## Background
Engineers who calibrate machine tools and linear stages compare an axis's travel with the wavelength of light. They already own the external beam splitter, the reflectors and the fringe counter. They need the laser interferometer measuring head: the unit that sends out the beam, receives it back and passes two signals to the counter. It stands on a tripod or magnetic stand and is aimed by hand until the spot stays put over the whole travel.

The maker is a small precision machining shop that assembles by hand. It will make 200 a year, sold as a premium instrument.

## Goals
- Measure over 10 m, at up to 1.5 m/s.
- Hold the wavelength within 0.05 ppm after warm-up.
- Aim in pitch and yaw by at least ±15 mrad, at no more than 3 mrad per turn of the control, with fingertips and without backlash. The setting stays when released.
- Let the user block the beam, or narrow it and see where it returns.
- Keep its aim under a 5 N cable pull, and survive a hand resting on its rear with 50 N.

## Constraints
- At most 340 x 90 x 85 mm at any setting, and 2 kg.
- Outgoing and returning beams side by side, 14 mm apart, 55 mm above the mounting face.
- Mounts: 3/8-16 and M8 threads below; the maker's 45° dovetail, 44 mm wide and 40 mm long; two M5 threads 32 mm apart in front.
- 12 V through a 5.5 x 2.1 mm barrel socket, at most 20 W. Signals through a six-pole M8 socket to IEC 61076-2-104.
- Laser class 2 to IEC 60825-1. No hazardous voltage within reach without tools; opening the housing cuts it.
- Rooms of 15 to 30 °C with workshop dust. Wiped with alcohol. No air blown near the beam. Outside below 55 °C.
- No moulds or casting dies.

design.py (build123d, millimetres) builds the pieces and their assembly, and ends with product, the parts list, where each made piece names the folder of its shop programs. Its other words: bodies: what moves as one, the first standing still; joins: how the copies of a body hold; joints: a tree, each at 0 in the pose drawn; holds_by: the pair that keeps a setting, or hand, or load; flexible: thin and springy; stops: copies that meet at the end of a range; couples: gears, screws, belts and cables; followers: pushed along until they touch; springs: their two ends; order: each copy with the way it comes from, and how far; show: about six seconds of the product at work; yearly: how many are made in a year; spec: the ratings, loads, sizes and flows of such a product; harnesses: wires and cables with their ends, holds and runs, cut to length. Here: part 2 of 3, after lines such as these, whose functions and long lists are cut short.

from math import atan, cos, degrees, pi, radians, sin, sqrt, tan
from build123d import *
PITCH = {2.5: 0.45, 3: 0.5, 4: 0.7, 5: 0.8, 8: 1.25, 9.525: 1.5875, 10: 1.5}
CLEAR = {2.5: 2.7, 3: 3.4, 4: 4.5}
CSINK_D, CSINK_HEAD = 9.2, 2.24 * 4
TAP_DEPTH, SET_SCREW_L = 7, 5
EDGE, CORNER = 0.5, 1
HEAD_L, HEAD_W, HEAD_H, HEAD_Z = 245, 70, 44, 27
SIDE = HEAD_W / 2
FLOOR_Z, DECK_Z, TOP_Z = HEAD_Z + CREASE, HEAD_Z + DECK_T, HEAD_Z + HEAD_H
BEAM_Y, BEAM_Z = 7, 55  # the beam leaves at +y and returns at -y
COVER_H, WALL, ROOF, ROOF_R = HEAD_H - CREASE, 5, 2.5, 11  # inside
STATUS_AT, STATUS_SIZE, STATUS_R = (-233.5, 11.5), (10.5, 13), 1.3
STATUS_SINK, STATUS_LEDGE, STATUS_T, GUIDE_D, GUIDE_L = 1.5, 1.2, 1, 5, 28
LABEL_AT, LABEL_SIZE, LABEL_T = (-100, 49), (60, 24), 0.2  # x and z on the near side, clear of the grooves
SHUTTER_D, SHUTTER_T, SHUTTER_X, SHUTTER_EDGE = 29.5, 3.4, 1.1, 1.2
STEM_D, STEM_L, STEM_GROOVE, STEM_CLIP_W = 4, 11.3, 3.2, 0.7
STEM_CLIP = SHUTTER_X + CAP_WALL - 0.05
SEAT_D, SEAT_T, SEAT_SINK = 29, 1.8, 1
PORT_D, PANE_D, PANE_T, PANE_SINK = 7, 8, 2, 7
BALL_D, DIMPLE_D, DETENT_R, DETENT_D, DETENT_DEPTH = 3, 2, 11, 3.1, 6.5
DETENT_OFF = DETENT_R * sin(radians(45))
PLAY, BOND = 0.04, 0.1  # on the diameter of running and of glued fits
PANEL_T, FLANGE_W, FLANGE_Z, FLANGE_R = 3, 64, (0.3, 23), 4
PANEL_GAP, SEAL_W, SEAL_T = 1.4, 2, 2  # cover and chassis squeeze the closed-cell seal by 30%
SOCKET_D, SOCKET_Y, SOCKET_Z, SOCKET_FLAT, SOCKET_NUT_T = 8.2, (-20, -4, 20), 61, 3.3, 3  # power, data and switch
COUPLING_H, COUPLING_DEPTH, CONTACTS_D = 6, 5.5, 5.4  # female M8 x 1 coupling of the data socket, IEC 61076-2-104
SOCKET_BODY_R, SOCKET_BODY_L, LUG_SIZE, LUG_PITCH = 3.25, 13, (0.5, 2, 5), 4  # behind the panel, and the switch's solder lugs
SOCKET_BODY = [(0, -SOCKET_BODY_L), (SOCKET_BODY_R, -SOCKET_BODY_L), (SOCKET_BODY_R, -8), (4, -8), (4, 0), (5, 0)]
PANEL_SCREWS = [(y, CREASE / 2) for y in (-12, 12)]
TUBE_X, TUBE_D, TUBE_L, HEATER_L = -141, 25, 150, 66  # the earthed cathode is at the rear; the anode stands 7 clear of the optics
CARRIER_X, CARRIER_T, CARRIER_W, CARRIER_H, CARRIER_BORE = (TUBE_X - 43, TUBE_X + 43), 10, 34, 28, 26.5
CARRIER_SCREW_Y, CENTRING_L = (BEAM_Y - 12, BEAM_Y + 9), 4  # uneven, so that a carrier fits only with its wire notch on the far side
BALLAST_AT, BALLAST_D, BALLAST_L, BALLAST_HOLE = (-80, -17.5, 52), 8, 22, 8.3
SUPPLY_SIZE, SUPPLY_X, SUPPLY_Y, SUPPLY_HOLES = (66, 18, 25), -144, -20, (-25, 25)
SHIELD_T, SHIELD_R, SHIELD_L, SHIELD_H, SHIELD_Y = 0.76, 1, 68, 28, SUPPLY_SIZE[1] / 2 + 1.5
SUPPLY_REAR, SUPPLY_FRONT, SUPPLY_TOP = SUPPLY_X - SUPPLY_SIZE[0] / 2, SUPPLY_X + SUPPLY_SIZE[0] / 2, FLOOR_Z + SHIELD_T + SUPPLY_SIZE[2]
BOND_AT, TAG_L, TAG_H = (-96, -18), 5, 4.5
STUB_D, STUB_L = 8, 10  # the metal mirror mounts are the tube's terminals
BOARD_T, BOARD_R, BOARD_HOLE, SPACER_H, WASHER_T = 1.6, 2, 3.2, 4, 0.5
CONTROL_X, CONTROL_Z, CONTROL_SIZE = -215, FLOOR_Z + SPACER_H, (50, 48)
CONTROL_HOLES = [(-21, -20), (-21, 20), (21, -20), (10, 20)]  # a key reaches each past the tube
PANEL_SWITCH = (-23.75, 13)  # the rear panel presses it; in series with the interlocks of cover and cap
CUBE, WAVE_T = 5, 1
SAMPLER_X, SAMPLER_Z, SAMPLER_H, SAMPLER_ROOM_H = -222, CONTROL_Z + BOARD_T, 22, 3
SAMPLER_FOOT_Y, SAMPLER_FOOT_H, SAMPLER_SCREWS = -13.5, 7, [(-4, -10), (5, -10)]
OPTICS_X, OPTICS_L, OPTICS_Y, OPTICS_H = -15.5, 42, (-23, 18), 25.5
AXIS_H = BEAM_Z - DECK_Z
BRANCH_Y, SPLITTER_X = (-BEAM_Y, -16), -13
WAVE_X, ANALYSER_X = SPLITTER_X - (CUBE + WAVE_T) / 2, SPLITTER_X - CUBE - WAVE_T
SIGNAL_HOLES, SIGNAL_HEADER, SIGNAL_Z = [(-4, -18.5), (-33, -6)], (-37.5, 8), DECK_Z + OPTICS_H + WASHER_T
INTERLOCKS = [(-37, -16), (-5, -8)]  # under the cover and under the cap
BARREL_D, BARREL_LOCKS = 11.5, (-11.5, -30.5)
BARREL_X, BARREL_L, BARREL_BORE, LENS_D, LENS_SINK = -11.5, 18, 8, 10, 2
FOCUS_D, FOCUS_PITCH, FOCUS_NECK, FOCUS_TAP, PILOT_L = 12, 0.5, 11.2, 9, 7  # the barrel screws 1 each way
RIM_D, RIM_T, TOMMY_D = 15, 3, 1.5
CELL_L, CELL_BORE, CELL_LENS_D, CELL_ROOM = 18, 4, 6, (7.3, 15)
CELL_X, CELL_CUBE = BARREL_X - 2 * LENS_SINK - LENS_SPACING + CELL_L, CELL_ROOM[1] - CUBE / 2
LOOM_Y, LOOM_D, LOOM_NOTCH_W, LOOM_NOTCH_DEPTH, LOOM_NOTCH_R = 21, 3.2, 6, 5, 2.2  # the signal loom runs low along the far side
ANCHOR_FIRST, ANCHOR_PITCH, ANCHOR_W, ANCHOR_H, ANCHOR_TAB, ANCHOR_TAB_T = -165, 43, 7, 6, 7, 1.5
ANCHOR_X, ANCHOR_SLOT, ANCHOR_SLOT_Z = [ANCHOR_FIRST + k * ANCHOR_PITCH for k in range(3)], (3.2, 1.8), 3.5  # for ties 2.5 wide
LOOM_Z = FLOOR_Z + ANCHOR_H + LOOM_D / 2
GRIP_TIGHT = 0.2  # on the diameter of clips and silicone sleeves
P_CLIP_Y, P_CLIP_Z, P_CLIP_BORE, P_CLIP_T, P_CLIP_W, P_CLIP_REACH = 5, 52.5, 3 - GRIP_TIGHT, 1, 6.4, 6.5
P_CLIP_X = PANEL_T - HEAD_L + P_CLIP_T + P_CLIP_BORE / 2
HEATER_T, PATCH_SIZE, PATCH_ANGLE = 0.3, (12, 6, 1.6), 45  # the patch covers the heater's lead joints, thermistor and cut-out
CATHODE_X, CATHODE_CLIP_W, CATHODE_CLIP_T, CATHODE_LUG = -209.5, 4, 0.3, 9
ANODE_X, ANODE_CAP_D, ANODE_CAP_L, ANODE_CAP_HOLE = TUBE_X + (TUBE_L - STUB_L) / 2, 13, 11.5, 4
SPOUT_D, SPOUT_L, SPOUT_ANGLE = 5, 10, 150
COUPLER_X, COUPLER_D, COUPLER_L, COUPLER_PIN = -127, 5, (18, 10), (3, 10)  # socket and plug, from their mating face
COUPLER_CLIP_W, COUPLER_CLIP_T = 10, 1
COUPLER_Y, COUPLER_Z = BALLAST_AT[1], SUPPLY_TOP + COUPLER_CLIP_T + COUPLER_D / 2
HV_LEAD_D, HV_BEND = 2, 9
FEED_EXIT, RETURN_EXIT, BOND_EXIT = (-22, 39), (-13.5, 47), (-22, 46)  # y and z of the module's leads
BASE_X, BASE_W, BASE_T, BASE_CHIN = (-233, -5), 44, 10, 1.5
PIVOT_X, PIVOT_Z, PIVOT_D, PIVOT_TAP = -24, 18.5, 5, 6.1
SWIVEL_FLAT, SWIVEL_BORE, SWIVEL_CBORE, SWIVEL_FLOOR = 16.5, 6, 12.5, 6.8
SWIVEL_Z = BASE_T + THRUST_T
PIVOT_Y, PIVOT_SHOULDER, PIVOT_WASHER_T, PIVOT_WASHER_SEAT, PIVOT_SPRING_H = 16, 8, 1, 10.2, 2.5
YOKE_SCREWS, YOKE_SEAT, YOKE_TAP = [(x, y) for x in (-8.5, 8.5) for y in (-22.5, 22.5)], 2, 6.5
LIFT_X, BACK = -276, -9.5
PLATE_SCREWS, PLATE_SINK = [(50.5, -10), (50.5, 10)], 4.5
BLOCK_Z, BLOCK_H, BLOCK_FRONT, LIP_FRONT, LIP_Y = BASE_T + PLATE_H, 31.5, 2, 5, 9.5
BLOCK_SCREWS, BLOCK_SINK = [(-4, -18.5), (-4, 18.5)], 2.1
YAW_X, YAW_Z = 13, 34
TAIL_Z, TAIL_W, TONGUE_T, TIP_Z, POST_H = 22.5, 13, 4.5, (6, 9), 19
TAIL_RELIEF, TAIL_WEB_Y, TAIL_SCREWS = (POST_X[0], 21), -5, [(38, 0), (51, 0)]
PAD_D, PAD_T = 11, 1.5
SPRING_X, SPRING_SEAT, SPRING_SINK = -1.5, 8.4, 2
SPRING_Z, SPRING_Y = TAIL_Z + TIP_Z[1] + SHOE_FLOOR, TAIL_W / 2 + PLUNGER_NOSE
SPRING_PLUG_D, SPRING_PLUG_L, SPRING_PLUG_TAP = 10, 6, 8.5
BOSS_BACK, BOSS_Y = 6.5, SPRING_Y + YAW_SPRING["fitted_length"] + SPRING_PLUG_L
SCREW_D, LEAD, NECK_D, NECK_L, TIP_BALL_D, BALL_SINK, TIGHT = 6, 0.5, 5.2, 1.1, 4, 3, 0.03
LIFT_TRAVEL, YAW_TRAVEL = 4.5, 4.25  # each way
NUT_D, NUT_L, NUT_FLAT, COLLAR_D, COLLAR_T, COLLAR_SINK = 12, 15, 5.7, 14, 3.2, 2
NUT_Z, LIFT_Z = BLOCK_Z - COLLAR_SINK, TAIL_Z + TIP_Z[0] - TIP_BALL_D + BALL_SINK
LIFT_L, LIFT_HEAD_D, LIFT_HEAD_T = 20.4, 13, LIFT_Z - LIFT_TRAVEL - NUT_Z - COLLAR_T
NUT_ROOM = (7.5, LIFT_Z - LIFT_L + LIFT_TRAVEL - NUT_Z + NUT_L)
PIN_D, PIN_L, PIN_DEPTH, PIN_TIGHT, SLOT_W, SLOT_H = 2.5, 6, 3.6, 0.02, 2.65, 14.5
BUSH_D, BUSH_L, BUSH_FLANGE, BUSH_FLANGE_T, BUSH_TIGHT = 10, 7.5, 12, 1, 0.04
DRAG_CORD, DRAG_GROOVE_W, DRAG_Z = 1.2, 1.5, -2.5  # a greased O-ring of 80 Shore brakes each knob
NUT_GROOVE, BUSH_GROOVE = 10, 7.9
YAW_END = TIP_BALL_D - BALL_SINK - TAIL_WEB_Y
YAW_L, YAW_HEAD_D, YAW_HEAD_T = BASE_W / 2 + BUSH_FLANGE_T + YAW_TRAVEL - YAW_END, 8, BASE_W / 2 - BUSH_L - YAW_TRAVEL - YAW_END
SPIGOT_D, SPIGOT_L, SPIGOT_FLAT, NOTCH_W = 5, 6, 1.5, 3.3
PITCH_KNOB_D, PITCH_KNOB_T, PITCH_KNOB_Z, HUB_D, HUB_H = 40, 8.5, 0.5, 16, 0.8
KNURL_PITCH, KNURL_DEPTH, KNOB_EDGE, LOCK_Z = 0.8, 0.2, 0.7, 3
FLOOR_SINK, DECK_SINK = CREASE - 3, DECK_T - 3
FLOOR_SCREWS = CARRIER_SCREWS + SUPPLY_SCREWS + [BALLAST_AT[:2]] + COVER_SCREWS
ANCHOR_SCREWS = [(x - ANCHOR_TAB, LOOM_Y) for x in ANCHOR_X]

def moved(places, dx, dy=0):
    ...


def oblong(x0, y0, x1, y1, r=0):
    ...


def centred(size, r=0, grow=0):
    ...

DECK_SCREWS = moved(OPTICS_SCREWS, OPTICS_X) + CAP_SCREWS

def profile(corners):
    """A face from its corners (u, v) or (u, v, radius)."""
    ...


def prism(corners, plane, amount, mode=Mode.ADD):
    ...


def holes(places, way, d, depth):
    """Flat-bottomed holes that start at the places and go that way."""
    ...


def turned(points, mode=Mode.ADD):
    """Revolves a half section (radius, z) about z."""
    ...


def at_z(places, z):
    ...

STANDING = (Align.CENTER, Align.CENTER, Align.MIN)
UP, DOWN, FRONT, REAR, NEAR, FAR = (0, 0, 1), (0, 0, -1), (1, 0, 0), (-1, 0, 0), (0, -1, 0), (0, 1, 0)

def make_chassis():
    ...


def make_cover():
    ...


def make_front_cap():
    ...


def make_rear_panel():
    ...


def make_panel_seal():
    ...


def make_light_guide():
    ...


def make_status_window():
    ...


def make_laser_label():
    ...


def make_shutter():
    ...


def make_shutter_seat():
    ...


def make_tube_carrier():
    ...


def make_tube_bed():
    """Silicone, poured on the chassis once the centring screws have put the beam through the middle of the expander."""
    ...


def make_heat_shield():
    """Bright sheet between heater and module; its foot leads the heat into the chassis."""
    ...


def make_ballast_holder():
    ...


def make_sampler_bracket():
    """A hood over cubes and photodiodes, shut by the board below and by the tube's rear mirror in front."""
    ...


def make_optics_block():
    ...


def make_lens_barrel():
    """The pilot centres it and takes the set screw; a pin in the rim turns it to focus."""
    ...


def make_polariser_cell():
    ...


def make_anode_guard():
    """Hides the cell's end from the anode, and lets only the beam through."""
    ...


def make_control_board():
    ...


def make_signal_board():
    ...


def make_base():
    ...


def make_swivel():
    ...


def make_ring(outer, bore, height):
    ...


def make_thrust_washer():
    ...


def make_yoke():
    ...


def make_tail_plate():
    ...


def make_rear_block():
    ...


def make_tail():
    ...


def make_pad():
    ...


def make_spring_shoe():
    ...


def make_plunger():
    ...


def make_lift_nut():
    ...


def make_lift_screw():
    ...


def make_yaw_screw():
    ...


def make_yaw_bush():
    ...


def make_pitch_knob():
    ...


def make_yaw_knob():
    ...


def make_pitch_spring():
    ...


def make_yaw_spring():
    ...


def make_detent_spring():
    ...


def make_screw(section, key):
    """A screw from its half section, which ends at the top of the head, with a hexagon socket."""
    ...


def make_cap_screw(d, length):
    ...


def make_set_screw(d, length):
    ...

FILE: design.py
def make_shoulder_screw(d, shoulder, size, length, head, height, key):
    r, top = d / 2 - 0.015, shoulder + height
    return make_screw([(size / 2, -length), (size / 2, 0), (r, 0), (r, shoulder), (head / 2, shoulder), (head / 2, top - 0.4), (head / 2 - 0.4, top)], key)


def make_clip(groove, outer, thickness):
    with BuildPart() as part:
        add(make_ring(outer, groove, thickness))
        prism(oblong(0, -0.4 * groove, outer, 0.4 * groove), Plane.XY, thickness, Mode.SUBTRACT)
    return part.part


def make_bond_tag():
    with BuildPart() as part:
        Cylinder(3.5, WASHER_T, align=STANDING)
        prism(oblong(-TAG_L, -1.5, 0, 1.5), Plane.XY, WASHER_T)
        prism(oblong(-TAG_L, -1.5, WASHER_T - TAG_L, 1.5), Plane.XY, TAG_H)
        Hole(1.6)
    return part.part


def make_tie_anchor():
    half = ANCHOR_W / 2
    with BuildPart() as part:
        prism([(-half, 0), (half, 0), (half, ANCHOR_H, CORNER), (-half, ANCHOR_H, CORNER)], Plane.XZ.offset(-half), ANCHOR_W)
        prism(moved(centred(ANCHOR_SLOT), 0, ANCHOR_SLOT_Z), Plane.XZ.offset(-half), ANCHOR_W, Mode.SUBTRACT)
        prism(oblong(-ANCHOR_TAB - half, -half, 0, half, 2), Plane.XY, ANCHOR_TAB_T)
        holes([(-ANCHOR_TAB, 0, 0)], UP, CLEAR[3], ANCHOR_TAB_T)
    return part.part


def make_p_clip():
    r, half = P_CLIP_BORE / 2 + P_CLIP_T, P_CLIP_W / 2
    with BuildPart() as part:
        with BuildSketch(Plane.XZ):
            Circle(r)
            add(profile(oblong(-r, -P_CLIP_REACH - half, 2 * P_CLIP_T - r, -P_CLIP_T)))
            Circle(P_CLIP_BORE / 2, mode=Mode.SUBTRACT)
        extrude(amount=half, both=True)
        holes([(-r, 0, -P_CLIP_REACH)], FRONT, CLEAR[3], r)
    return part.part


def make_jaws(d, wall, width):
    """A sprung ring about z that opens toward +x."""
    return Pos(Z=-width / 2) * make_clip(d - GRIP_TIGHT, d - GRIP_TIGHT + 2 * wall, width)


def make_cathode_clip():
    with BuildPart() as part:
        add(make_jaws(STUB_D, CATHODE_CLIP_T, CATHODE_CLIP_W))
        prism(oblong(-CATHODE_LUG, -1.5, -STUB_D / 2, 1.5), Plane.XZ.offset(-CATHODE_CLIP_T / 2), CATHODE_CLIP_T)
    return part.part


def make_coupler_clip():
    with BuildPart() as part:
        add(make_jaws(COUPLER_D, COUPLER_CLIP_T, COUPLER_CLIP_W))
        prism(centred((COUPLER_CLIP_W, COUPLER_CLIP_W), CORNER), Plane.YZ.offset(-COUPLER_D / 2), -COUPLER_CLIP_T)
    return part.part


def make_coupler_socket():
    with BuildPart() as part:
        turned(oblong(0, -COUPLER_L[0], COUPLER_D / 2, 0))
        holes([(0, 0, 0)], DOWN, COUPLER_PIN[0] - GRIP_TIGHT, COUPLER_PIN[1])
    return part.part


def make_coupler_plug():
    with BuildPart() as part:
        turned(oblong(0, 0, COUPLER_D / 2, COUPLER_L[1]))
        turned(oblong(0, -COUPLER_PIN[1], COUPLER_PIN[0] / 2, 0))
    return part.part


def make_anode_cap():
    with BuildPart() as part:
        with Locations(Plane.YZ.offset(-STUB_L / 2)):
            Cylinder(ANODE_CAP_D / 2, ANODE_CAP_L, align=STANDING)
        Cylinder(SPOUT_D / 2, SPOUT_L, align=STANDING)
        holes([(-STUB_L / 2, 0, 0)], FRONT, STUB_D - GRIP_TIGHT, STUB_L)
        holes([(0, 0, 0)], FRONT, ANODE_CAP_HOLE, ANODE_CAP_L)
    return part.part


def make_heater():
    with BuildPart() as part:
        Cylinder(TUBE_D / 2 + HEATER_T, HEATER_L, rotation=(0, 90, 0))
        prism(centred(PATCH_SIZE, CORNER), Plane.XY, TUBE_D / 2 + PATCH_SIZE[2])
        holes([(-HEATER_L / 2, 0, 0)], FRONT, TUBE_D + 0.05, HEATER_L)
    return part.part


def make_socket(flange, mouth, depth):
    with BuildPart() as part:
        turned([*SOCKET_BODY, (5, flange), (mouth / 2, flange), (mouth / 2, flange - depth), (0, flange - depth)])
    return part.part


def make_data_socket():
    with BuildPart() as part:
        add(make_socket(COUPLING_H, 8, COUPLING_DEPTH))
        Cylinder(CONTACTS_D / 2, COUPLING_H, align=STANDING)
        prism(oblong(SOCKET_FLAT, -4, 4, 4), Plane.XY, -8, Mode.SUBTRACT)
        with Locations((0, 0, COUPLING_H - COUPLING_DEPTH)):
            Cylinder(0.35, COUPLING_H, align=STANDING, mode=Mode.SUBTRACT)
            with PolarLocations(1.7, 5):
                Cylinder(0.35, COUPLING_H, align=STANDING, mode=Mode.SUBTRACT)
    return part.part


def make_power_switch():
    with BuildPart() as part:
        turned([*SOCKET_BODY, (5, 1.5), (2.5, 1.5), (2.5, 4), (0, 4)])
        with Locations((0, 0, -SOCKET_BODY_L - LUG_SIZE[2])), GridLocations(LUG_PITCH, 0, 2, 1):
            Box(*LUG_SIZE, align=STANDING)
    return part.part


def make_interlock_switch():
    with BuildPart() as part:
        Box(3.4, 3, 2.5, align=STANDING)
        Cylinder(0.7, TOP_Z - ROOF - SIGNAL_Z - BOARD_T, align=STANDING)
    return part.part


def make_panel_switch():
    """Its plunger reaches past the control board's edge to the rear panel."""
    with BuildPart() as part:
        Box(2.5, 3.4, 3, align=STANDING)
        with Locations(Plane((0, 0, 1.5), z_dir=REAR)):
            Cylinder(0.7, CONTROL_X + PANEL_SWITCH[0] + HEAD_L - PANEL_T, align=STANDING)
    return part.part


def make_socket_nut():
    with BuildPart() as part:
        with BuildSketch():
            RegularPolygon(5.5, 6, major_radius=False)
            Circle(4, mode=Mode.SUBTRACT)
        extrude(amount=SOCKET_NUT_T)
    return part.part


def make_laser_tube():
    root = TUBE_L / 2 - STUB_L
    end = [(TUBE_D / 2, 58), (8, 63), (8, root), (STUB_D / 2, root), (STUB_D / 2, TUBE_L / 2), (0, TUBE_L / 2)]
    with BuildPart() as part:
        turned([(r, -z) for r, z in reversed(end)] + end)
    return part.part


def make_supply():
    with BuildPart() as part:
        prism(centred(SUPPLY_SIZE, 2), Plane.XY, SUPPLY_SIZE[2])
        holes([(x, 0, 0) for x in SUPPLY_HOLES], UP, 3, TAP_DEPTH)
    return part.part


def make_lens(d, rim, middle):
    with BuildPart() as part:
        with BuildSketch(Plane.XZ):
            with BuildLine():
                Polyline((0, middle), (0, 0), (d / 2, 0), (d / 2, rim))
                TangentArc((0, middle), (d / 2, rim), tangent=(1, 0))
            make_face()
        revolve(axis=Axis.Z)
    return part.part


TO_FRONT, TO_REAR, TO_NEAR, TO_FAR, OVER = (0, 90, 0), (0, -90, 0), (90, 0, 0), (-90, 0, 0), (180, 0, 0)
YAW_AT = LIFT_X + YAW_X
BALL_X = SHUTTER_X - sqrt(BALL_D**2 - DIMPLE_D**2) / 2
DETENT = (DETENT_OFF, BEAM_Z - DETENT_OFF)
KNOB_Y = -YAW_END - YAW_L
CELL_CUBE_X, CENTRING_R = CELL_X - CELL_CUBE, TUBE_D / 2 + CENTRING_L

if __name__ == "__main__":
    short_screw, long_screw, block_screw, plate_screw = make_cap_screw(3, 8), make_cap_screw(3, 12), make_cap_screw(2.5, 35), make_cap_screw(4, 12)
    tail_screw = make_screw([(2, -10), (2, 2 - CSINK_HEAD / 2), (CSINK_HEAD / 2, 0)], 2.5)
    set_screw, centring_screw, interlock = make_set_screw(3, SET_SCREW_L), make_set_screw(3, CENTRING_L), make_interlock_switch()
    pivot_screw, socket_nut = make_shoulder_screw(PIVOT_D, PIVOT_SHOULDER, 4, 5, 8, 4, 2.5), make_socket_nut()
    stop_screw = make_screw([(1.5, -6), (1.5, 0), (2.85, 0), (2.85, 0.3), (2.3, 1.1), (1.3, 1.65)], 2)
    carrier, bed, pad, tip_ball = make_tube_carrier(), make_tube_bed(), make_pad(), Sphere(TIP_BALL_D / 2)
    cube, wave_plate, pane = Box(CUBE, CUBE, CUBE), Box(WAVE_T, CUBE, CUBE), make_ring(PANE_D, 0, PANE_T)
    spacer, washer = make_ring(6, 3.2, SPACER_H), make_ring(7, 3.2, WASHER_T)
    tie_anchor, tab_screw = make_tie_anchor(), make_cap_screw(3, 6)
    assembly = Compound(children=[
        Location((0, 0, 0)) * make_base(),  # Base-1
        Location((LIFT_X, 0, BASE_T)) * make_tail_plate(),  # Tail plate-1
        *[Location(p, OVER) * plate_screw for p in at_z(moved(PLATE_SCREWS, LIFT_X), PLATE_SINK)],  # Plate screw
        Location((LIFT_X, 0, BLOCK_Z)) * make_rear_block(),  # Rear block-1
        *[Location(p) * block_screw for p in at_z(moved(BLOCK_SCREWS, LIFT_X), BLOCK_Z + BLOCK_H - BLOCK_SINK)],  # Block screw
        Location((LIFT_X, 0, NUT_Z)) * make_lift_nut(),  # Lift nut-1
        Location((LIFT_X, 0, NUT_Z + DRAG_Z)) * Torus((NUT_GROOVE + DRAG_CORD) / 2, DRAG_CORD / 2),  # Pitch drag ring-1
        Location((LIFT_X, 0, PITCH_KNOB_Z)) * make_pitch_knob(),  # Pitch knob-1
        Location((LIFT_X - NUT_FLAT - SET_SCREW_L, 0, PITCH_KNOB_Z + LOCK_Z), TO_REAR) * set_screw,  # Set screw-1
        Location((LIFT_X, 0, LIFT_Z)) * make_lift_screw(),  # Lift screw-1
        Location((LIFT_X, 0, LIFT_Z - BALL_SINK + TIP_BALL_D / 2)) * tip_ball,  # Tip ball-1
        Location((LIFT_X + BACK + PIN_L, 0, LIFT_Z - LIFT_HEAD_T / 2), TO_REAR) * make_ring(PIN_D, 0, PIN_L),  # Guide pin-1
        Location((LIFT_X, 0, LIFT_Z - LIFT_L), OVER) * washer,  # Stop washer-1
        Location((LIFT_X, 0, LIFT_Z - LIFT_L - WASHER_T), OVER) * stop_screw,  # Stop screw-1
        Location((YAW_AT, -BASE_W / 2, YAW_Z), TO_NEAR) * make_yaw_bush(),  # Yaw bush-1
        Location((YAW_AT, -BASE_W / 2 - DRAG_Z, YAW_Z), TO_NEAR) * Torus((BUSH_GROOVE - DRAG_CORD) / 2, DRAG_CORD / 2),  # Yaw drag ring-1
        Location((YAW_AT, -YAW_END, YAW_Z), TO_FAR) * make_yaw_screw(),  # Yaw screw-1
        Location((YAW_AT, TIP_BALL_D / 2 - BALL_SINK - YAW_END, YAW_Z)) * tip_ball,  # Tip ball-2
        Location((YAW_AT, KNOB_Y, YAW_Z), TO_NEAR) * make_yaw_knob(),  # Yaw knob-1
        Location((YAW_AT - SPIGOT_FLAT - SET_SCREW_L, KNOB_Y - LOCK_Z, YAW_Z), TO_REAR) * set_screw,  # Set screw-2
        Location((LIFT_X, 0, TAIL_Z + TIP_Z[1])) * make_spring_shoe(),  # Spring shoe-1
        Location((LIFT_X + SPRING_X, 0, SPRING_Z)) * make_pitch_spring(),  # Pitch spring-1
        Location((YAW_AT, TAIL_W / 2, YAW_Z), TO_FAR) * make_plunger(),  # Plunger-1
        Location((YAW_AT, SPRING_Y, YAW_Z), TO_FAR) * make_yaw_spring(),  # Yaw spring-1
        Location((YAW_AT, BOSS_Y, YAW_Z), TO_FAR) * make_set_screw(SPRING_PLUG_D, SPRING_PLUG_L),  # Spring plug-1
        Location((PIVOT_X, 0, BASE_T)) * make_thrust_washer(),  # Thrust washer-1
        Location((PIVOT_X, 0, SWIVEL_Z)) * make_swivel(),  # Swivel-1
        Location((PIVOT_X, 0, SWIVEL_Z + SWIVEL_FLOOR)) * make_ring(12, 6.4, 0.5),  # Swivel wave washer-1
        Location((PIVOT_X, 0, BASE_T)) * make_shoulder_screw(SWIVEL_BORE, 8, 5, 9.5, 10, 4.5, 3),  # Swivel screw-1
        Location((PIVOT_X, -PIVOT_Y, PIVOT_Z), TO_NEAR) * pivot_screw,  # Pivot screw-1
        Location((PIVOT_X, PIVOT_Y, PIVOT_Z), TO_FAR) * pivot_screw,  # Pivot screw-2
        Location((PIVOT_X, PIVOT_Y, PIVOT_Z), TO_FAR) * make_ring(10, 5.3, PIVOT_WASHER_T),  # Pivot washer-1
        Location((PIVOT_X, PIVOT_Y + PIVOT_SHOULDER, PIVOT_Z), TO_NEAR) * make_ring(7.8, 5.3, PIVOT_SPRING_H),  # Pivot wave washer-1
        Location((PIVOT_X, 0, PIVOT_Z)) * make_yoke(),  # Yoke-1
        *[Location(p, OVER) * long_screw for p in at_z(moved(YOKE_SCREWS, PIVOT_X), PIVOT_Z + YOKE_SEAT)],  # Yoke screw
        Location((LIFT_X, 0, TAIL_Z)) * make_tail(),  # Tail-1
        *[Location(p, OVER) * tail_screw for p in at_z(moved(TAIL_SCREWS, LIFT_X), TAIL_Z + (CSINK_D - CSINK_HEAD) / 2)],  # Tail screw
        Location((LIFT_X, 0, TAIL_Z + TIP_Z[0] + PAD_T), OVER) * pad,  # Pad-1
        Location((YAW_AT, TAIL_WEB_Y + PAD_T, YAW_Z), TO_NEAR) * pad,  # Pad-2
        Location((0, 0, HEAD_Z)) * make_chassis(),  # Chassis-1
        *[Location(p, OVER) * short_screw for p in at_z(FLOOR_SCREWS, HEAD_Z + FLOOR_SINK)],  # Floor screw
        *[Location(p, OVER) * short_screw for p in at_z(DECK_SCREWS, HEAD_Z + DECK_SINK)],  # Deck screw
        Location((0, 0, FLOOR_Z)) * make_cover(),  # Cover-1
        Location((LABEL_AT[0], -SIDE, LABEL_AT[1]), TO_NEAR) * make_laser_label(),  # Laser label-1
        Location((*STATUS_AT, TOP_Z - STATUS_SINK)) * make_status_window(),  # Status window-1
        Location((*STATUS_AT, TOP_Z - STATUS_SINK - GUIDE_L)) * make_light_guide(),  # Light guide-1
        Location((0, 0, DECK_Z)) * make_front_cap(),  # Front cap-1
        *[Location((-PANE_SINK, y, BEAM_Z), TO_FRONT) * pane for y in (-BEAM_Y, BEAM_Y)],  # Beam window
        Location((-SEAT_SINK, 0, BEAM_Z), TO_FRONT) * make_shutter_seat(),  # Shutter seat-1
        Location((SHUTTER_X, 0, BEAM_Z), TO_FRONT) * make_shutter(),  # Shutter-1
        Location((SHUTTER_X - STEM_CLIP - STEM_CLIP_W, 0, BEAM_Z), (0, 90, 180)) * make_clip(3.2, 7, 0.6),  # Shutter clip-1
        Location((-DETENT_DEPTH, *DETENT), TO_FRONT) * make_detent_spring(),  # Detent spring-1
        Location((BALL_X, *DETENT)) * Sphere(BALL_D / 2),  # Detent ball-1
        Location((-HEAD_L, 0, HEAD_Z)) * make_rear_panel(),  # Rear panel-1
        Location(((PANEL_T - SEAL_T) / 2 - HEAD_L, 0, HEAD_Z)) * make_panel_seal(),  # Panel seal-1
        *[Location((-HEAD_L - PANEL_T, y, HEAD_Z + z), TO_REAR) * short_screw for y, z in PANEL_SCREWS],  # Panel screw
        Location((-HEAD_L, SOCKET_Y[0], SOCKET_Z), TO_REAR) * make_socket(2, 5.5, 9),  # Power socket-1
        Location((-HEAD_L, SOCKET_Y[1], SOCKET_Z), TO_REAR) * make_data_socket(),  # Data socket-1
        Location((-HEAD_L, SOCKET_Y[2], SOCKET_Z), (0, -90, 90)) * make_power_switch(),  # Power switch-1
        *[Location((PANEL_T - HEAD_L, y, SOCKET_Z), (0, 90, 90)) * socket_nut for y in SOCKET_Y],  # Socket nut
        *[Location((x, 0, FLOOR_Z)) * carrier for x in CARRIER_X],  # Tube carrier
        *[Location((x, BEAM_Y, BEAM_Z)) * bed for x in CARRIER_X],  # Tube bed
        *[Location((x, BEAM_Y, BEAM_Z), way) * Pos(Z=CENTRING_R) * centring_screw for x in CARRIER_X for way in (TO_NEAR, TO_FAR, OVER)],  # Centring screw
        Location((TUBE_X, BEAM_Y, BEAM_Z), TO_FRONT) * make_laser_tube(),  # Laser tube-1
        Location((TUBE_X, BEAM_Y, BEAM_Z), (PATCH_ANGLE, 0, 0)) * make_heater(),  # Heater-1
        Location((SUPPLY_X, SUPPLY_Y, FLOOR_Z)) * make_heat_shield(),  # Heat shield-1
        Location((SUPPLY_X, SUPPLY_Y, FLOOR_Z + SHIELD_T)) * make_supply(),  # High-voltage module-1
        Location((*BALLAST_AT[:2], FLOOR_Z)) * make_ballast_holder(),  # Ballast holder-1
        Location(BALLAST_AT, TO_FRONT) * Cylinder(BALLAST_D / 2, BALLAST_L),  # Ballast resistor-1
        Location((*BOND_AT, FLOOR_Z), 90) * make_bond_tag(),  # Bond tag-1
        Location((*BOND_AT, FLOOR_Z + WASHER_T)) * tab_screw,  # Bond screw-1
        Location((CATHODE_X, BEAM_Y, BEAM_Z), (0, 90, 90)) * make_cathode_clip(),  # Cathode clip-1
        Location((ANODE_X, BEAM_Y, BEAM_Z), (SPOUT_ANGLE, 0, 0)) * make_anode_cap(),  # Anode cap-1
        Location((COUPLER_X - COUPLER_L[0] / 2, COUPLER_Y, COUPLER_Z), TO_REAR) * make_coupler_clip(),  # Coupler clip-1
        Location((COUPLER_X, COUPLER_Y, COUPLER_Z), TO_FRONT) * make_coupler_socket(),  # Coupler socket-1
        Location((COUPLER_X, COUPLER_Y, COUPLER_Z), TO_FRONT) * make_coupler_plug(),  # Coupler plug-1
        *[Location((x, LOOM_Y, FLOOR_Z)) * tie_anchor for x in ANCHOR_X],  # Tie anchor
        *[Location(p) * tab_screw for p in at_z(ANCHOR_SCREWS, FLOOR_Z + ANCHOR_TAB_T)],  # Anchor screw
        Location((P_CLIP_X, P_CLIP_Y, P_CLIP_Z)) * make_p_clip(),  # P-clip-1
        Location((PANEL_T - HEAD_L + 2 * P_CLIP_T, P_CLIP_Y, P_CLIP_Z - P_CLIP_REACH), TO_FRONT) * short_screw,  # P-clip screw-1
        *[Location(p) * spacer for p in at_z(moved(CONTROL_HOLES, CONTROL_X), FLOOR_Z)],  # Spacer
        Location((CONTROL_X, 0, CONTROL_Z)) * make_control_board(),  # Control board-1
        Location((CONTROL_X + PANEL_SWITCH[0], PANEL_SWITCH[1], SAMPLER_Z)) * make_panel_switch(),  # Panel switch-1
        *[Location(p) * long_screw for p in at_z(moved(CONTROL_HOLES, CONTROL_X), SAMPLER_Z)],  # Control board screw
        Location((SAMPLER_X, BEAM_Y, SAMPLER_Z)) * make_sampler_bracket(),  # Sampler bracket-1
        *[Location(p, OVER) * short_screw for p in at_z(moved(SAMPLER_SCREWS, SAMPLER_X, BEAM_Y), CONTROL_Z)],  # Sampler screw
        Location((SAMPLER_X + CUBE / 2, BEAM_Y, BEAM_Z)) * cube,  # Polarising cube-1
        Location((SAMPLER_X - CUBE / 2, BEAM_Y, BEAM_Z)) * cube,  # Mirror cube-1
        Location((OPTICS_X, 0, DECK_Z)) * make_optics_block(),  # Optics block-1
        Location((OPTICS_X - OPTICS_L, BEAM_Y, BEAM_Z), TO_REAR) * make_anode_guard(),  # Anode guard-1
        Location((CELL_X, BEAM_Y, BEAM_Z), TO_REAR) * make_polariser_cell(),  # Polariser cell-1
        Location((CELL_X - CELL_L + LENS_SINK, BEAM_Y, BEAM_Z), TO_REAR) * make_lens(CELL_LENS_D, 2.6, 1.5),  # Diverging lens-1
        Location((CELL_CUBE_X, BEAM_Y, BEAM_Z)) * cube,  # Polarising cube-2
        Location((CELL_CUBE_X + (CUBE + WAVE_T) / 2, BEAM_Y, BEAM_Z)) * wave_plate,  # Quarter-wave plate-1
        Location((BARREL_X - BARREL_L, BEAM_Y, BEAM_Z), TO_FRONT) * make_lens_barrel(),  # Lens barrel-1
        Location((BARREL_X - LENS_SINK, BEAM_Y, BEAM_Z), TO_FRONT) * make_lens(LENS_D, 2, 2.5),  # Collimating lens-1
        *[Location((OPTICS_X + x, BEAM_Y + (BARREL_D - PLAY) / 2 + SET_SCREW_L, BEAM_Z), TO_FAR) * set_screw for x in BARREL_LOCKS],  # Set screw
        Location((OPTICS_X - LENS_SINK, -BEAM_Y, BEAM_Z), TO_FRONT) * make_lens(PANE_D, 1.5, 2),  # Receiver lens-1
        Location((OPTICS_X + SPLITTER_X, BRANCH_Y[0], BEAM_Z)) * cube,  # Splitter cube-1

        Location((OPTICS_X + SPLITTER_X, BRANCH_Y[1], BEAM_Z)) * cube,  # Mirror cube-2
        Location((OPTICS_X + WAVE_X, BRANCH_Y[0], BEAM_Z)) * wave_plate,  # Half-wave plate-1
        Location((OPTICS_X + WAVE_X, BRANCH_Y[1], BEAM_Z)) * wave_plate,  # Quarter-wave plate-2
        *[Location((OPTICS_X + ANALYSER_X, y, BEAM_Z)) * cube for y in BRANCH_Y],  # Polarising cube
        *[Location((OPTICS_X + ANALYSER_X - CUBE, y, BEAM_Z)) * cube for y in BRANCH_Y],  # Mirror cube
        *[Location(p) * washer for p in at_z(moved(SIGNAL_HOLES, OPTICS_X), DECK_Z + OPTICS_H)],  # Board washer
        Location((OPTICS_X, 0, SIGNAL_Z)) * make_signal_board(),  # Signal board-1
        *[Location(p) * interlock for p in at_z(moved(INTERLOCKS, OPTICS_X), SIGNAL_Z + BOARD_T)],  # Interlock switch
        *[Location(p) * short_screw for p in at_z(moved(SIGNAL_HOLES, OPTICS_X), SIGNAL_Z + BOARD_T)],  # Signal board screw
    ])


def made(name, material="aluminium 6061-T6", finish="#2c2e2d anodised aluminium", **more):
    return {name: {"folder": name.lower().replace(" ", "_"), "material": material, "finish": finish, **more}}


def thread(d, start, end, male=False, pitch=None):
    return {"male": male, "d": d, "pitch": pitch or PITCH[d], "from": start, "to": end}


def optic(name, grams=0.3):
    return {"bought": name, "material": "glass", "finish": "clear", "grams": grams}


def copies(name, first, last):
    return [f"{name}-{k}" for k in range(first, last + 1)]


def put(names, way=None, travel=40):
    return {"put": [names] if isinstance(names, str) else names, **({"from": way, "travel": travel} if way else {})}


PITCH_RANGE = degrees(atan(LIFT_TRAVEL / (PIVOT_X - LIFT_X)))
YAW_RANGE = degrees(atan(YAW_TRAVEL / (PIVOT_X - YAW_AT)))
LIFT_TURN, YAW_TURN = 360 * LIFT_TRAVEL / LEAD, 360 * YAW_TRAVEL / LEAD
ROWS = {"mode row": ["Mirror cube-1", "Polarising cube-1"],
        "sine row": ["Mirror cube-3", "Polarising cube-3", "Half-wave plate-1", "Splitter cube-1"],
        "cosine row": ["Mirror cube-4", "Polarising cube-4", "Quarter-wave plate-2", "Mirror cube-2"]}


def cemented(row, way):
    """A row of glass is cemented face to face along a straight edge, and goes into its nest as one."""
    return [{"group": row, "steps": [put(ROWS[row][0]), *[put(name, FRONT) for name in ROWS[row][1:]]]}, put(f"@{row}", way)]


HEAD_STEPS = [
    put("Chassis-1"), put(copies("Tie anchor", 1, 3), UP), put(copies("Anchor screw", 1, 3), UP),  # the ties are threaded now, and left open
    {"group": "tube", "steps": [
        put("Laser tube-1"), put("Heater-1", FRONT, 120),  # wrapped on over aluminium foil that evens its heat, not slid
        put("Tube carrier-1", REAR, 50), put("Tube carrier-2", FRONT, 50),
        *[put([f"Centring screw-{k}", f"Centring screw-{k + 3}"], way) for k, way in enumerate((NEAR, FAR, DOWN), 1)]]},
    put("@tube", UP), put(copies("Floor screw", 1, 4), DOWN),
    # the coupler's plug passes the holder's bore ahead of the ballast; the anode cap goes on before the optics stand in its way
    {"group": "ballast", "steps": [put("Ballast holder-1"), put("Ballast resistor-1", FRONT)]}, put("@ballast", UP), put("Floor screw-7", DOWN),
    put("Anode cap-1", FRONT, 11),
    {"group": "optics", "steps": [
        put("Optics block-1"), *cemented("sine row", UP), *cemented("cosine row", UP), put("Receiver lens-1", FRONT),
        {"group": "cell", "steps": [put("Polariser cell-1"), put("Diverging lens-1", REAR), put("Polarising cube-2", FRONT), put("Quarter-wave plate-1", FRONT)]},
        put("@cell", REAR), put("Lens barrel-1", FRONT), put("Collimating lens-1", FRONT), put(copies("Set screw", 3, 4), FAR), put("Anode guard-1", REAR),
        {"group": "signal", "steps": [put("Signal board-1"), put(copies("Interlock switch", 1, 2), UP)]},
        put(copies("Board washer", 1, 2), UP), put("@signal", UP), put(copies("Signal board screw", 1, 2), UP)]},
    put("@optics", UP), put(copies("Deck screw", 1, 3), DOWN),
    {"group": "control", "steps": [
        put("Sampler bracket-1"), *cemented("mode row", DOWN), {"group": "board", "steps": [put("Control board-1"), put("Panel switch-1", UP)]}, put("@board", DOWN), put(copies("Sampler screw", 1, 2), DOWN)]},
    put(copies("Spacer", 1, 4), UP), {"put": ["@control"], "path": [(-3.3, 0, 0), (0, 0, 1.5), (-60, 0, 0)]}, put(copies("Control board screw", 1, 4), UP),
    # lit through its ballast by a bench supply, the tube is turned the last few degrees until its modes lie square to the sampler, and centred; then the barrel is focused
    {"put": copies("Tube bed", 1, 2), "in_place": "poured"},
    put("Heat shield-1", UP), put("High-voltage module-1", UP), put(copies("Floor screw", 5, 6), DOWN), put("Bond tag-1", UP), put("Bond screw-1", UP),
    put("Cathode clip-1", NEAR, 10), put("Coupler clip-1", UP),
    {"group": "coupler", "steps": [put("Coupler socket-1"), put("Coupler plug-1", FRONT, 11)]}, put("@coupler", UP, 10),
    {"group": "panel", "steps": [
        put("Rear panel-1"), put("Panel seal-1", FRONT), put(["Power socket-1", "Data socket-1", "Power switch-1"], REAR),
        put(copies("Socket nut", 1, 3), FRONT), put("P-clip-1", FRONT), put("P-clip screw-1", FRONT)]},
    put("@panel", REAR), put(copies("Panel screw", 1, 2), REAR),
    put("Cover-1", UP, 50), put(copies("Floor screw", 8, 13), DOWN), put("Laser label-1", NEAR),
    {"group": "window", "steps": [put("Status window-1"), put("Light guide-1", DOWN)]}, put("@window", UP),
    {"group": "nose", "steps": [
        put("Front cap-1"), put(copies("Beam window", 1, 2), FRONT), put("Shutter seat-1", FRONT), put("Detent spring-1", FRONT),
        put("Detent ball-1", FRONT), put("Shutter-1", FRONT), put("Shutter clip-1", DOWN)]},
    put("@nose", UP), put(copies("Deck screw", 4, 8), DOWN),
    put("Yoke-1", DOWN), put(copies("Yoke screw", 1, 4), DOWN),
    put("Tail-1", DOWN), put(copies("Tail screw", 1, 2), DOWN), put("Pad-1", DOWN), put("Pad-2", NEAR),
]


def placed(steps):
    return [name for step in steps for name in (placed(step["steps"]) if "group" in step else step["put"]) if name[0] != "@"]


def header(ref, board="Control board-1", **more):
    return {"board": board, "ref": ref, **more}


def terminal(on, by, at, out, **more):
    return {"on": on, "by": by, "at": at, "out": out, **more}


def radial(angle):
    """The way out from the tube's axis, turned from the top toward the near side."""
    return (0, -sin(radians(angle)), cos(radians(angle)))


def round_tube(x, r, angle):
    _, y, z = radial(angle)
    return (x, BEAM_Y + r * y, BEAM_Z + r * z)


def hv_lead(name, after, net, colour, way, **ends):
    """One wire of the tube's 3.5 mA loop."""
    first, last = ends
    return {"name": name, "after": after, "ends": ends, "runs": [[first, *way, last]],
            "cables": [{"kind": f"1x0.22 {colour} silicone high-voltage wire, 10 kV", "d": HV_LEAD_D, "from": first, "to": last, "cores": [[net, "1", "1", colour, 0.0035]]}]}


# All wiring rides in the head and crosses no joint. It lies between the cover's feet, which pass it as the cover goes on.
# Housings take crimped contacts; soldered wires are hooked through their lugs and sleeved; PTFE keeps the optics clean
MODULE, SOCKET_END = "High-voltage module-1", SOCKET_BODY_L - HEAD_L
DATA_PINS = [("GND", 3, "blue"), ("READY", 1, "brown"), ("SIN", 2, "white"), ("SIN_N", 4, "black"), ("COS", 5, "grey"), ("COS_N", 6, "pink")]
LOOM_PINS = [("GND", "black", 0.06), ("+5V", "red", 0.06), ("SIN", "white", 0.01), ("SIN_N", "brown", 0.01),
             ("COS", "grey", 0.01), ("COS_N", "pink", 0.01), ("LOOP", "blue", 0.005), ("SAFE", "violet", 0.005)]
HARNESSES = [
    # Soldered and clipped on the loose panel; the switch's pair runs behind the light guide, so that it leaves with the panel
    {"name": "Power", "after": "Socket nut-3",
     "ends": {"plus": terminal("Power socket-1", "solder", (SOCKET_END - 1.5, SOCKET_Y[0], SOCKET_Z - SOCKET_BODY_R), DOWN),  # the centre pin
              "minus": terminal("Power socket-1", "solder", (SOCKET_END, SOCKET_Y[0], SOCKET_Z + 2), FRONT),
              "switch": terminal("Power switch-1", "solder", (SOCKET_END + 3.5, SOCKET_Y[2], SOCKET_Z - LUG_SIZE[1] / 2), DOWN, row=FAR, pitch=LUG_PITCH),
              "J1": header("J1", after="Panel screw-2")},
     "holds": {"clip": {"by": "P-clip-1", "at": (P_CLIP_X, P_CLIP_Y, P_CLIP_Z), "along": NEAR, "after": "P-clip screw-1"},
               "fork": {"at": (P_CLIP_X, -10, P_CLIP_Z), "along": NEAR}},
     "runs": [{"via": ["switch", 26, (-236, SOCKET_Y[2], 53.5), "clip", 15, "fork"], "cover": "sleeve"}, ["fork", 15, "plus"],
              ["fork", 36, (-231, -14, 60), (-225, -16, 62), "J1"], ["minus", 23, (-222.5, -21, 61), "J1"]],
     "wires": [["DC_IN", "plus.1", "switch.1", "AWG22 PTFE red", 1.35], ["VIN", "switch.2", "J1.1", "AWG22 PTFE orange", 1.35],
               ["GND", "minus.1", "J1.2", "AWG22 PTFE black", 1.35]]},
    # Three twisted pairs in the colours of IEC 61076-2-104. The housing goes on behind the nut; the loop lets J5 be plugged with the panel 35 off
    {"name": "Data", "after": "Socket nut-3",
     "ends": {"socket": terminal("Data socket-1", "lead", (SOCKET_END, SOCKET_Y[1], SOCKET_Z), FRONT), "J5": header("J5", after="@panel", fitted_in_place=True)},
     "runs": [{"via": ["socket", 48, (-220, -4, 63), (-216, -6, 57), (-222, -6, 52), "J5"], "cover": "twisted"}],
     "wires": [[net, f"socket.{pin}", f"J5.{k}", f"AWG26 PTFE {colour}, twisted pair {(k + 1) // 2}", 0.01] for k, (net, pin, colour) in enumerate(DATA_PINS, 1)]},
    # Four twisted pairs, laid sideways into the carriers' notches with both housings on; the ties are ETFE, as the heater is near
    {"name": "Signal", "after": "Tube bed-2",
     "ends": {"J4": header("J4"), "receiver": header("J1", "Signal board-1")},
     "holds": {"rear": {"at": (-205, LOOM_Y, 50), "along": (1, 0, -0.7)}, "front": {"at": (-68, 19.5, 60), "along": (0, -0.5, 1)},
               **{f"tie{k}": {"tie": f"Tie anchor-{k}", "at": (x, LOOM_Y, LOOM_Z), "along": FRONT} for k, x in enumerate(ANCHOR_X, 1)}},
     "runs": [["J4", 23, (-215, LOOM_Y, 55), "rear"],
              {"via": ["rear", 42, (CARRIER_X[0], LOOM_Y, LOOM_Z), "tie1", ANCHOR_PITCH, "tie2", ANCHOR_PITCH, "tie3", 25, "front"], "cover": "grey braid"},
              ["front", 20, (-66, 11, 65.5), "receiver"]],
     "wires": [[net, f"J4.{k}", f"receiver.{k}", f"AWG28 PTFE {colour}, twisted pair {(k + 1) // 2}", amps] for k, (net, colour, amps) in enumerate(LOOM_PINS, 1)]},
    # Polyimide tape takes the pull off the foil, and a bead of silicone beds the leads on the carrier's shoulder
    {"name": "Heater", "after": "Heater-1",
     "ends": {"patch": terminal("Heater-1", "lead", round_tube(TUBE_X - PATCH_SIZE[0] / 2, TUBE_D / 2 + 1, PATCH_ANGLE), REAR, row=radial(PATCH_ANGLE + 90), pitch=1.1),
              "J3": header("J3", after="Tube bed-2")},
     "holds": {"tape": {"by": "tape", "on": "Heater-1", "at": round_tube(TUBE_X - 21, TUBE_D / 2 + 1.5, PATCH_ANGLE), "along": REAR},
               "bead": {"by": "glue", "on": "Tube carrier-1", "at": (CARRIER_X[0], -6, FLOOR_Z + CARRIER_H + 1.5), "along": REAR, "after": "Tube bed-2"}},
     "runs": [["patch", 15, "tape"], {"via": ["tape", 23, "bead", 47, (-207, -15, 62), "J3"], "cover": "twisted"}],
     "wires": [["+12V", "patch.1", "J3.1", "AWG24 PTFE red", 0.67], ["HEAT", "patch.2", "J3.2", "AWG24 PTFE blue", 0.67],
               ["NTC", "patch.3", "J3.3", "AWG28 PTFE white", 0.001], ["GND", "patch.4", "J3.4", "AWG28 PTFE black", 0.001]]},
    {"name": "Module feed", "after": "Floor screw-6",
     "ends": {"module": terminal(MODULE, "lead", (SUPPLY_REAR, *FEED_EXIT), REAR, row=FAR, pitch=1.5), "J2": header("J2")},
     "runs": [{"via": ["module", 42, (-186, -21.5, 42), (-193, -21, 50), (-203, -20, 55), "J2"], "cover": "twisted"}],
     "wires": [["LASER", "module.1", "J2.1", "AWG24 PTFE red", 0.58], ["GND", "module.2", "J2.2", "AWG24 PTFE black", 0.58]]},
    # Bonds the housing to the high-voltage return; the tag is soldered on before it is screwed down
    {"name": "Bond", "after": "Bond tag-1",
     "ends": {"module": terminal(MODULE, "lead", (SUPPLY_FRONT, *BOND_EXIT), FRONT),
              "tag": terminal("Bond tag-1", "solder", (BOND_AT[0], BOND_AT[1] - TAG_L + WASHER_T / 2, FLOOR_Z + TAG_H), UP)},
     "runs": [["module", 21, "tag"]], "wires": [["HV_RETURN", "module.1", "tag.1", "AWG22 PTFE green", 0.0035]]},
    # Tube and ballast part from the module at the coupler, whose shrouded socket is the live half, and at the cathode clip
    hv_lead("Module output", "@coupler", "HV", "red", [60, (SUPPLY_REAR - HV_BEND, COUPLER_Y, COUPLER_Z - HV_BEND), (SUPPLY_REAR, COUPLER_Y, COUPLER_Z)],
            module=terminal(MODULE, "lead", (SUPPLY_REAR, COUPLER_Y, COUPLER_Z - 2 * HV_BEND), REAR),
            socket=terminal("Coupler socket-1", "mould", (COUPLER_X - COUPLER_L[0], COUPLER_Y, COUPLER_Z), REAR)),
    hv_lead("Ballast feed", "@coupler", "HV", "red", [29],
            ballast=terminal("Ballast resistor-1", "lead", (BALLAST_AT[0] - BALLAST_L / 2, *BALLAST_AT[1:]), REAR),
            plug=terminal("Coupler socket-1", "mould", (COUPLER_X + COUPLER_L[1], COUPLER_Y, COUPLER_Z), FRONT, drawn="Coupler plug-1")),
    hv_lead("Anode", "Anode cap-1", "ANODE", "red", [39, (-63, -16, 45), (-70, -7, 39.5)],
            ballast=terminal("Ballast resistor-1", "lead", (BALLAST_AT[0] + BALLAST_L / 2, *BALLAST_AT[1:]), FRONT),
            cap=terminal("Laser tube-1", "mould", round_tube(ANODE_X, SPOUT_L, SPOUT_ANGLE), radial(SPOUT_ANGLE), drawn="Anode cap-1")),
    hv_lead("Cathode", "Cathode clip-1", "HV_RETURN", "black", [41],
            module=terminal(MODULE, "lead", (SUPPLY_REAR, *RETURN_EXIT), REAR),
            clip=terminal("Laser tube-1", "solder", (CATHODE_X, BEAM_Y - CATHODE_LUG, BEAM_Z), NEAR, drawn="Cathode clip-1")),
]
SHUTTER_BODY = ["Shutter-1", "Shutter clip-1"]

product = {
    "name": "Laser interferometer measuring head",
    "yearly": 200,
    "pieces": {
        **made("Base"), **made("Tail plate"), **made("Rear block"), **made("Swivel"), **made("Yoke"), **made("Tail", "aluminium 7075-T6"),
        **made("Pitch knob"), **made("Yaw knob"), **made("Shutter"),
        **made("Front cap", finish="#2a2b29 paint"),  # textured powder coat
        **made("Chassis", finish="#383b41 anodised aluminium"), **made("Cover", "aluminium 6063-T6", "#383b41 anodised aluminium"),
        **made("Rear panel"), **made("Tube carrier"), **made("Heat shield", "aluminium 5052-H32", "aluminium"),
        **made("Optics block", threads=[thread(FOCUS_D, (0, BEAM_Y, AXIS_H), (-FOCUS_TAP, BEAM_Y, AXIS_H), pitch=FOCUS_PITCH)]),
        **made("Lens barrel", "brass C360", "brass", threads=[thread(FOCUS_D, (0, 0, PILOT_L), (0, 0, BARREL_L - RIM_T - NECK_L), True, FOCUS_PITCH)]),
        **made("Shutter seat", "brass C360", "brass"), **made("Polariser cell", "brass C360", "brass"),
        **made("Lift nut", "brass C360", "brass", threads=[thread(SCREW_D, (0, 0, COLLAR_T), (0, 0, NUT_ROOM[1] - NUT_L), pitch=LEAD)]),
        **made("Yaw bush", "brass C360", "brass", threads=[thread(SCREW_D, (0, 0, BUSH_FLANGE_T), (0, 0, -BUSH_L), pitch=LEAD)]),
        **made("Lift screw", "stainless steel 303", "stainless steel", threads=[
            thread(SCREW_D, (0, 0, -LIFT_HEAD_T - NECK_L), (0, 0, -LIFT_L), True, LEAD), thread(3, (0, 0, -LIFT_L), (0, 0, TAP_DEPTH - LIFT_L))]),
        **made("Yaw screw", "stainless steel 303", "stainless steel", threads=[thread(SCREW_D, (0, 0, -YAW_HEAD_T - NECK_L), (0, 0, -YAW_L), True, LEAD)]),
        **made("Pad", "stainless steel 440C", "stainless steel"), **made("Detent spring", "spring steel", "steel"),
        **made("Pitch spring", "spring steel", "blackened steel"), **made("Yaw spring", "spring steel", "blackened steel"),
        **made("Spring shoe", "PTFE", "black plastic"), **made("Plunger", "acetal (POM)", "black plastic"),  # the PTFE is carbon-filled
        **made("Thrust washer", "acetal (POM)", "black plastic"), **made("Status window", "acrylic", "white plastic"),  # the window is opal and passes light
        **made("Sampler bracket", "phenolic laminate", "black plastic"), **made("Tube bed", "silicone", "black rubber"),
        **made("Control board", "FR4", "green"), **made("Signal board", "FR4", "green"),
        **made("Anode guard", "GPO-3 laminate", "red plastic"),
        **made("Ballast holder", "GPO-3 laminate", "red plastic"), **made("Panel seal", "foam", "black rubber"), **made("Light guide", "acrylic", "clear"),
        "Laser tube": {"bought": "helium-neon laser tube 25 x 150, 633 nm, 0.9 mW, 1.3 kV 3.5 mA, output at the booted anode end", "material": "glass", "finish": "clear", "grams": 70},
        "Heater": {"bought": "polyimide foil heater 12 V 8 W with thermistor and thermal cut-out", "material": "polyimide", "finish": "#c8801e plastic", "grams": 4},
        "High-voltage module": {"bought": "potted laser power supply 12 V 7 W, 1.6 kV 3.5 mA, start 6 kV, case to 60 C", "finish": "black plastic", "grams": 60,
                                "threads": [thread(3, (x, 0, 0), (x, 0, TAP_DEPTH)) for x in SUPPLY_HOLES]},
        "Ballast resistor": {"bought": "ballast resistor 75 kohm 2 W, potted with its 10 kV leads", "finish": "white plastic", "grams": 3},
        "Anode cap": {"bought": "silicone anode cap 10 kV with spring contact for an 8 mm terminal", "material": "silicone", "finish": "red rubber", "grams": 1.5},
        "Cathode clip": {"bought": "tinned spring clip for an 8 mm terminal, with solder lug", "material": "phosphor bronze", "finish": "zinc steel", "grams": 0.3, "flexible": True},
        **{f"Coupler {half}": {"bought": f"single-pole in-line high-voltage {half} 12 kV", "material": "silicone", "finish": "white rubber", "grams": 0.6} for half in ("socket", "plug")},
        "Coupler clip": {"bought": "self-adhesive nylon snap clip 5, base 10 x 10", "material": "PA6", "finish": "white plastic", "grams": 0.2, "flexible": True},
        "Tie anchor": {"bought": "screw-down cable tie anchor M3, heat-stabilised nylon", "material": "PA6", "finish": "white plastic", "grams": 0.3},
        "P-clip": {"bought": "nylon P-clip 3, for M3", "material": "PA6", "finish": "white plastic", "grams": 0.2},
        "Power socket": {"bought": "JACK 5.5x2.1"},
        "Data socket": {"bought": "M8 female panel socket, 6 poles, with leads", "material": "brass", "finish": "chrome", "grams": 5,
                        "threads": [thread(8, (0, 0, 0), (0, 0, -8), True, 1), thread(8, (0, 0, COUPLING_H), (0, 0, COUPLING_H - COUPLING_DEPTH), pitch=1)]},
        "Socket nut": {"bought": "panel nut M8 x 1, 11 across flats", "material": "brass", "finish": "chrome", "grams": 1.4,
                       "threads": [thread(8, (0, 0, 0), (0, 0, SOCKET_NUT_T), pitch=1)]},
        "Power switch": {"bought": "latching push switch, 8 mm bush, 24 V 2 A", "material": "brass", "finish": "chrome", "grams": 5,
                         "threads": [thread(8, (0, 0, 0), (0, 0, -8), True, 1)]},
        "Interlock switch": {"bought": "detector switch 30 V 0.1 A, normally open, travel 1.8", "finish": "black plastic", "grams": 0.1},
        "Panel switch": {"bought": "side-actuated detector switch 30 V 0.1 A, normally open, travel 1.8", "finish": "black plastic", "grams": 0.1},
        "Laser label": {"bought": "self-adhesive laser class 2 label 60 x 24, black on yellow, printed under clear polyester", "finish": "#f2c200 plastic", "grams": 0.4},
        "Centring screw": {"bought": "nylon set screw M3 x 4", "material": "PA6", "finish": "white plastic", "grams": 0.03,
                           "threads": [thread(3, (0, 0, 0), (0, 0, -CENTRING_L), True)]},
        "Spring plug": {"bought": "ISO4026 M10x6"}, "Pitch drag ring": {"bought": "ORING 10x1.2"}, "Yaw drag ring": {"bought": "ORING 5.5x1.2"},
        "Beam window": optic("coated window 8 x 2"),
        "Quarter-wave plate": optic("quartz quarter-wave plate 5 x 5 x 1, 633 nm, axis cut at 45 deg to the edges", 0.1),
        "Half-wave plate": optic("quartz half-wave plate 5 x 5 x 1, 633 nm, axis cut at 22.5 deg to the edges", 0.1),
        "Polarising cube": optic("polarising beam splitter cube 5"), "Splitter cube": optic("50:50 beam splitter cube 5"), "Mirror cube": optic("turning mirror cube 5"),
        "Diverging lens": optic("plano-concave lens 6, f -6", 0.1), "Collimating lens": optic("plano-convex lens 10, f 50"), "Receiver lens": optic("plano-convex lens 8, f 30"),
        # the shoulders bear on aluminium: 1.5 N m on the swivel screw, 1 N m on the pivot screws
        "Swivel screw": {"bought": "shoulder screw 6 x 8, M5 x 9.5", "material": "stainless steel 303", "finish": "stainless steel", "grams": 6,
                         "threads": [thread(5, (0, 0, 0), (0, 0, -9.5), True)]},
        "Pivot screw": {"bought": "shoulder screw 5 x 8, M4 x 5", "material": "stainless steel 303", "finish": "stainless steel", "grams": 3,
                        "threads": [thread(4, (0, 0, 0), (0, 0, -5), True)]},
        "Spacer": {"bought": "nylon spacer 6 x 3.2 x 4", "material": "PA6", "finish": "white plastic", "grams": 0.1},
        **{f"{use} screw": {"bought": "ISO4762 M3x8"} for use in ("Floor", "Deck", "Panel", "Sampler", "Signal board", "P-clip")},
        **{f"{use} screw": {"bought": "ISO4762 M3x12"} for use in ("Yoke", "Control board")},
        "Plate screw": {"bought": "ISO4762 M4x12"}, "Block screw": {"bought": "ISO4762 M2.5x35", "material": "stainless steel 304", "finish": "stainless steel"},
        "Tail screw": {"bought": "ISO10642 M4x10"}, "Set screw": {"bought": "ISO4026 M3x5"},
        "Stop screw": {"bought": "ISO7380 M3x6"}, "Guide pin": {"bought": "ISO2338 2.5x6"}, "Stop washer": {"bought": "ISO7089 M3"},  # washer of class 300 HV
        **{f"{use} screw": {"bought": "ISO4762 M3x6"} for use in ("Bond", "Anchor")},
        "Bond tag": {"bought": "toothed solder tag M3", "material": "phosphor bronze", "finish": "bronze", "grams": 0.2},
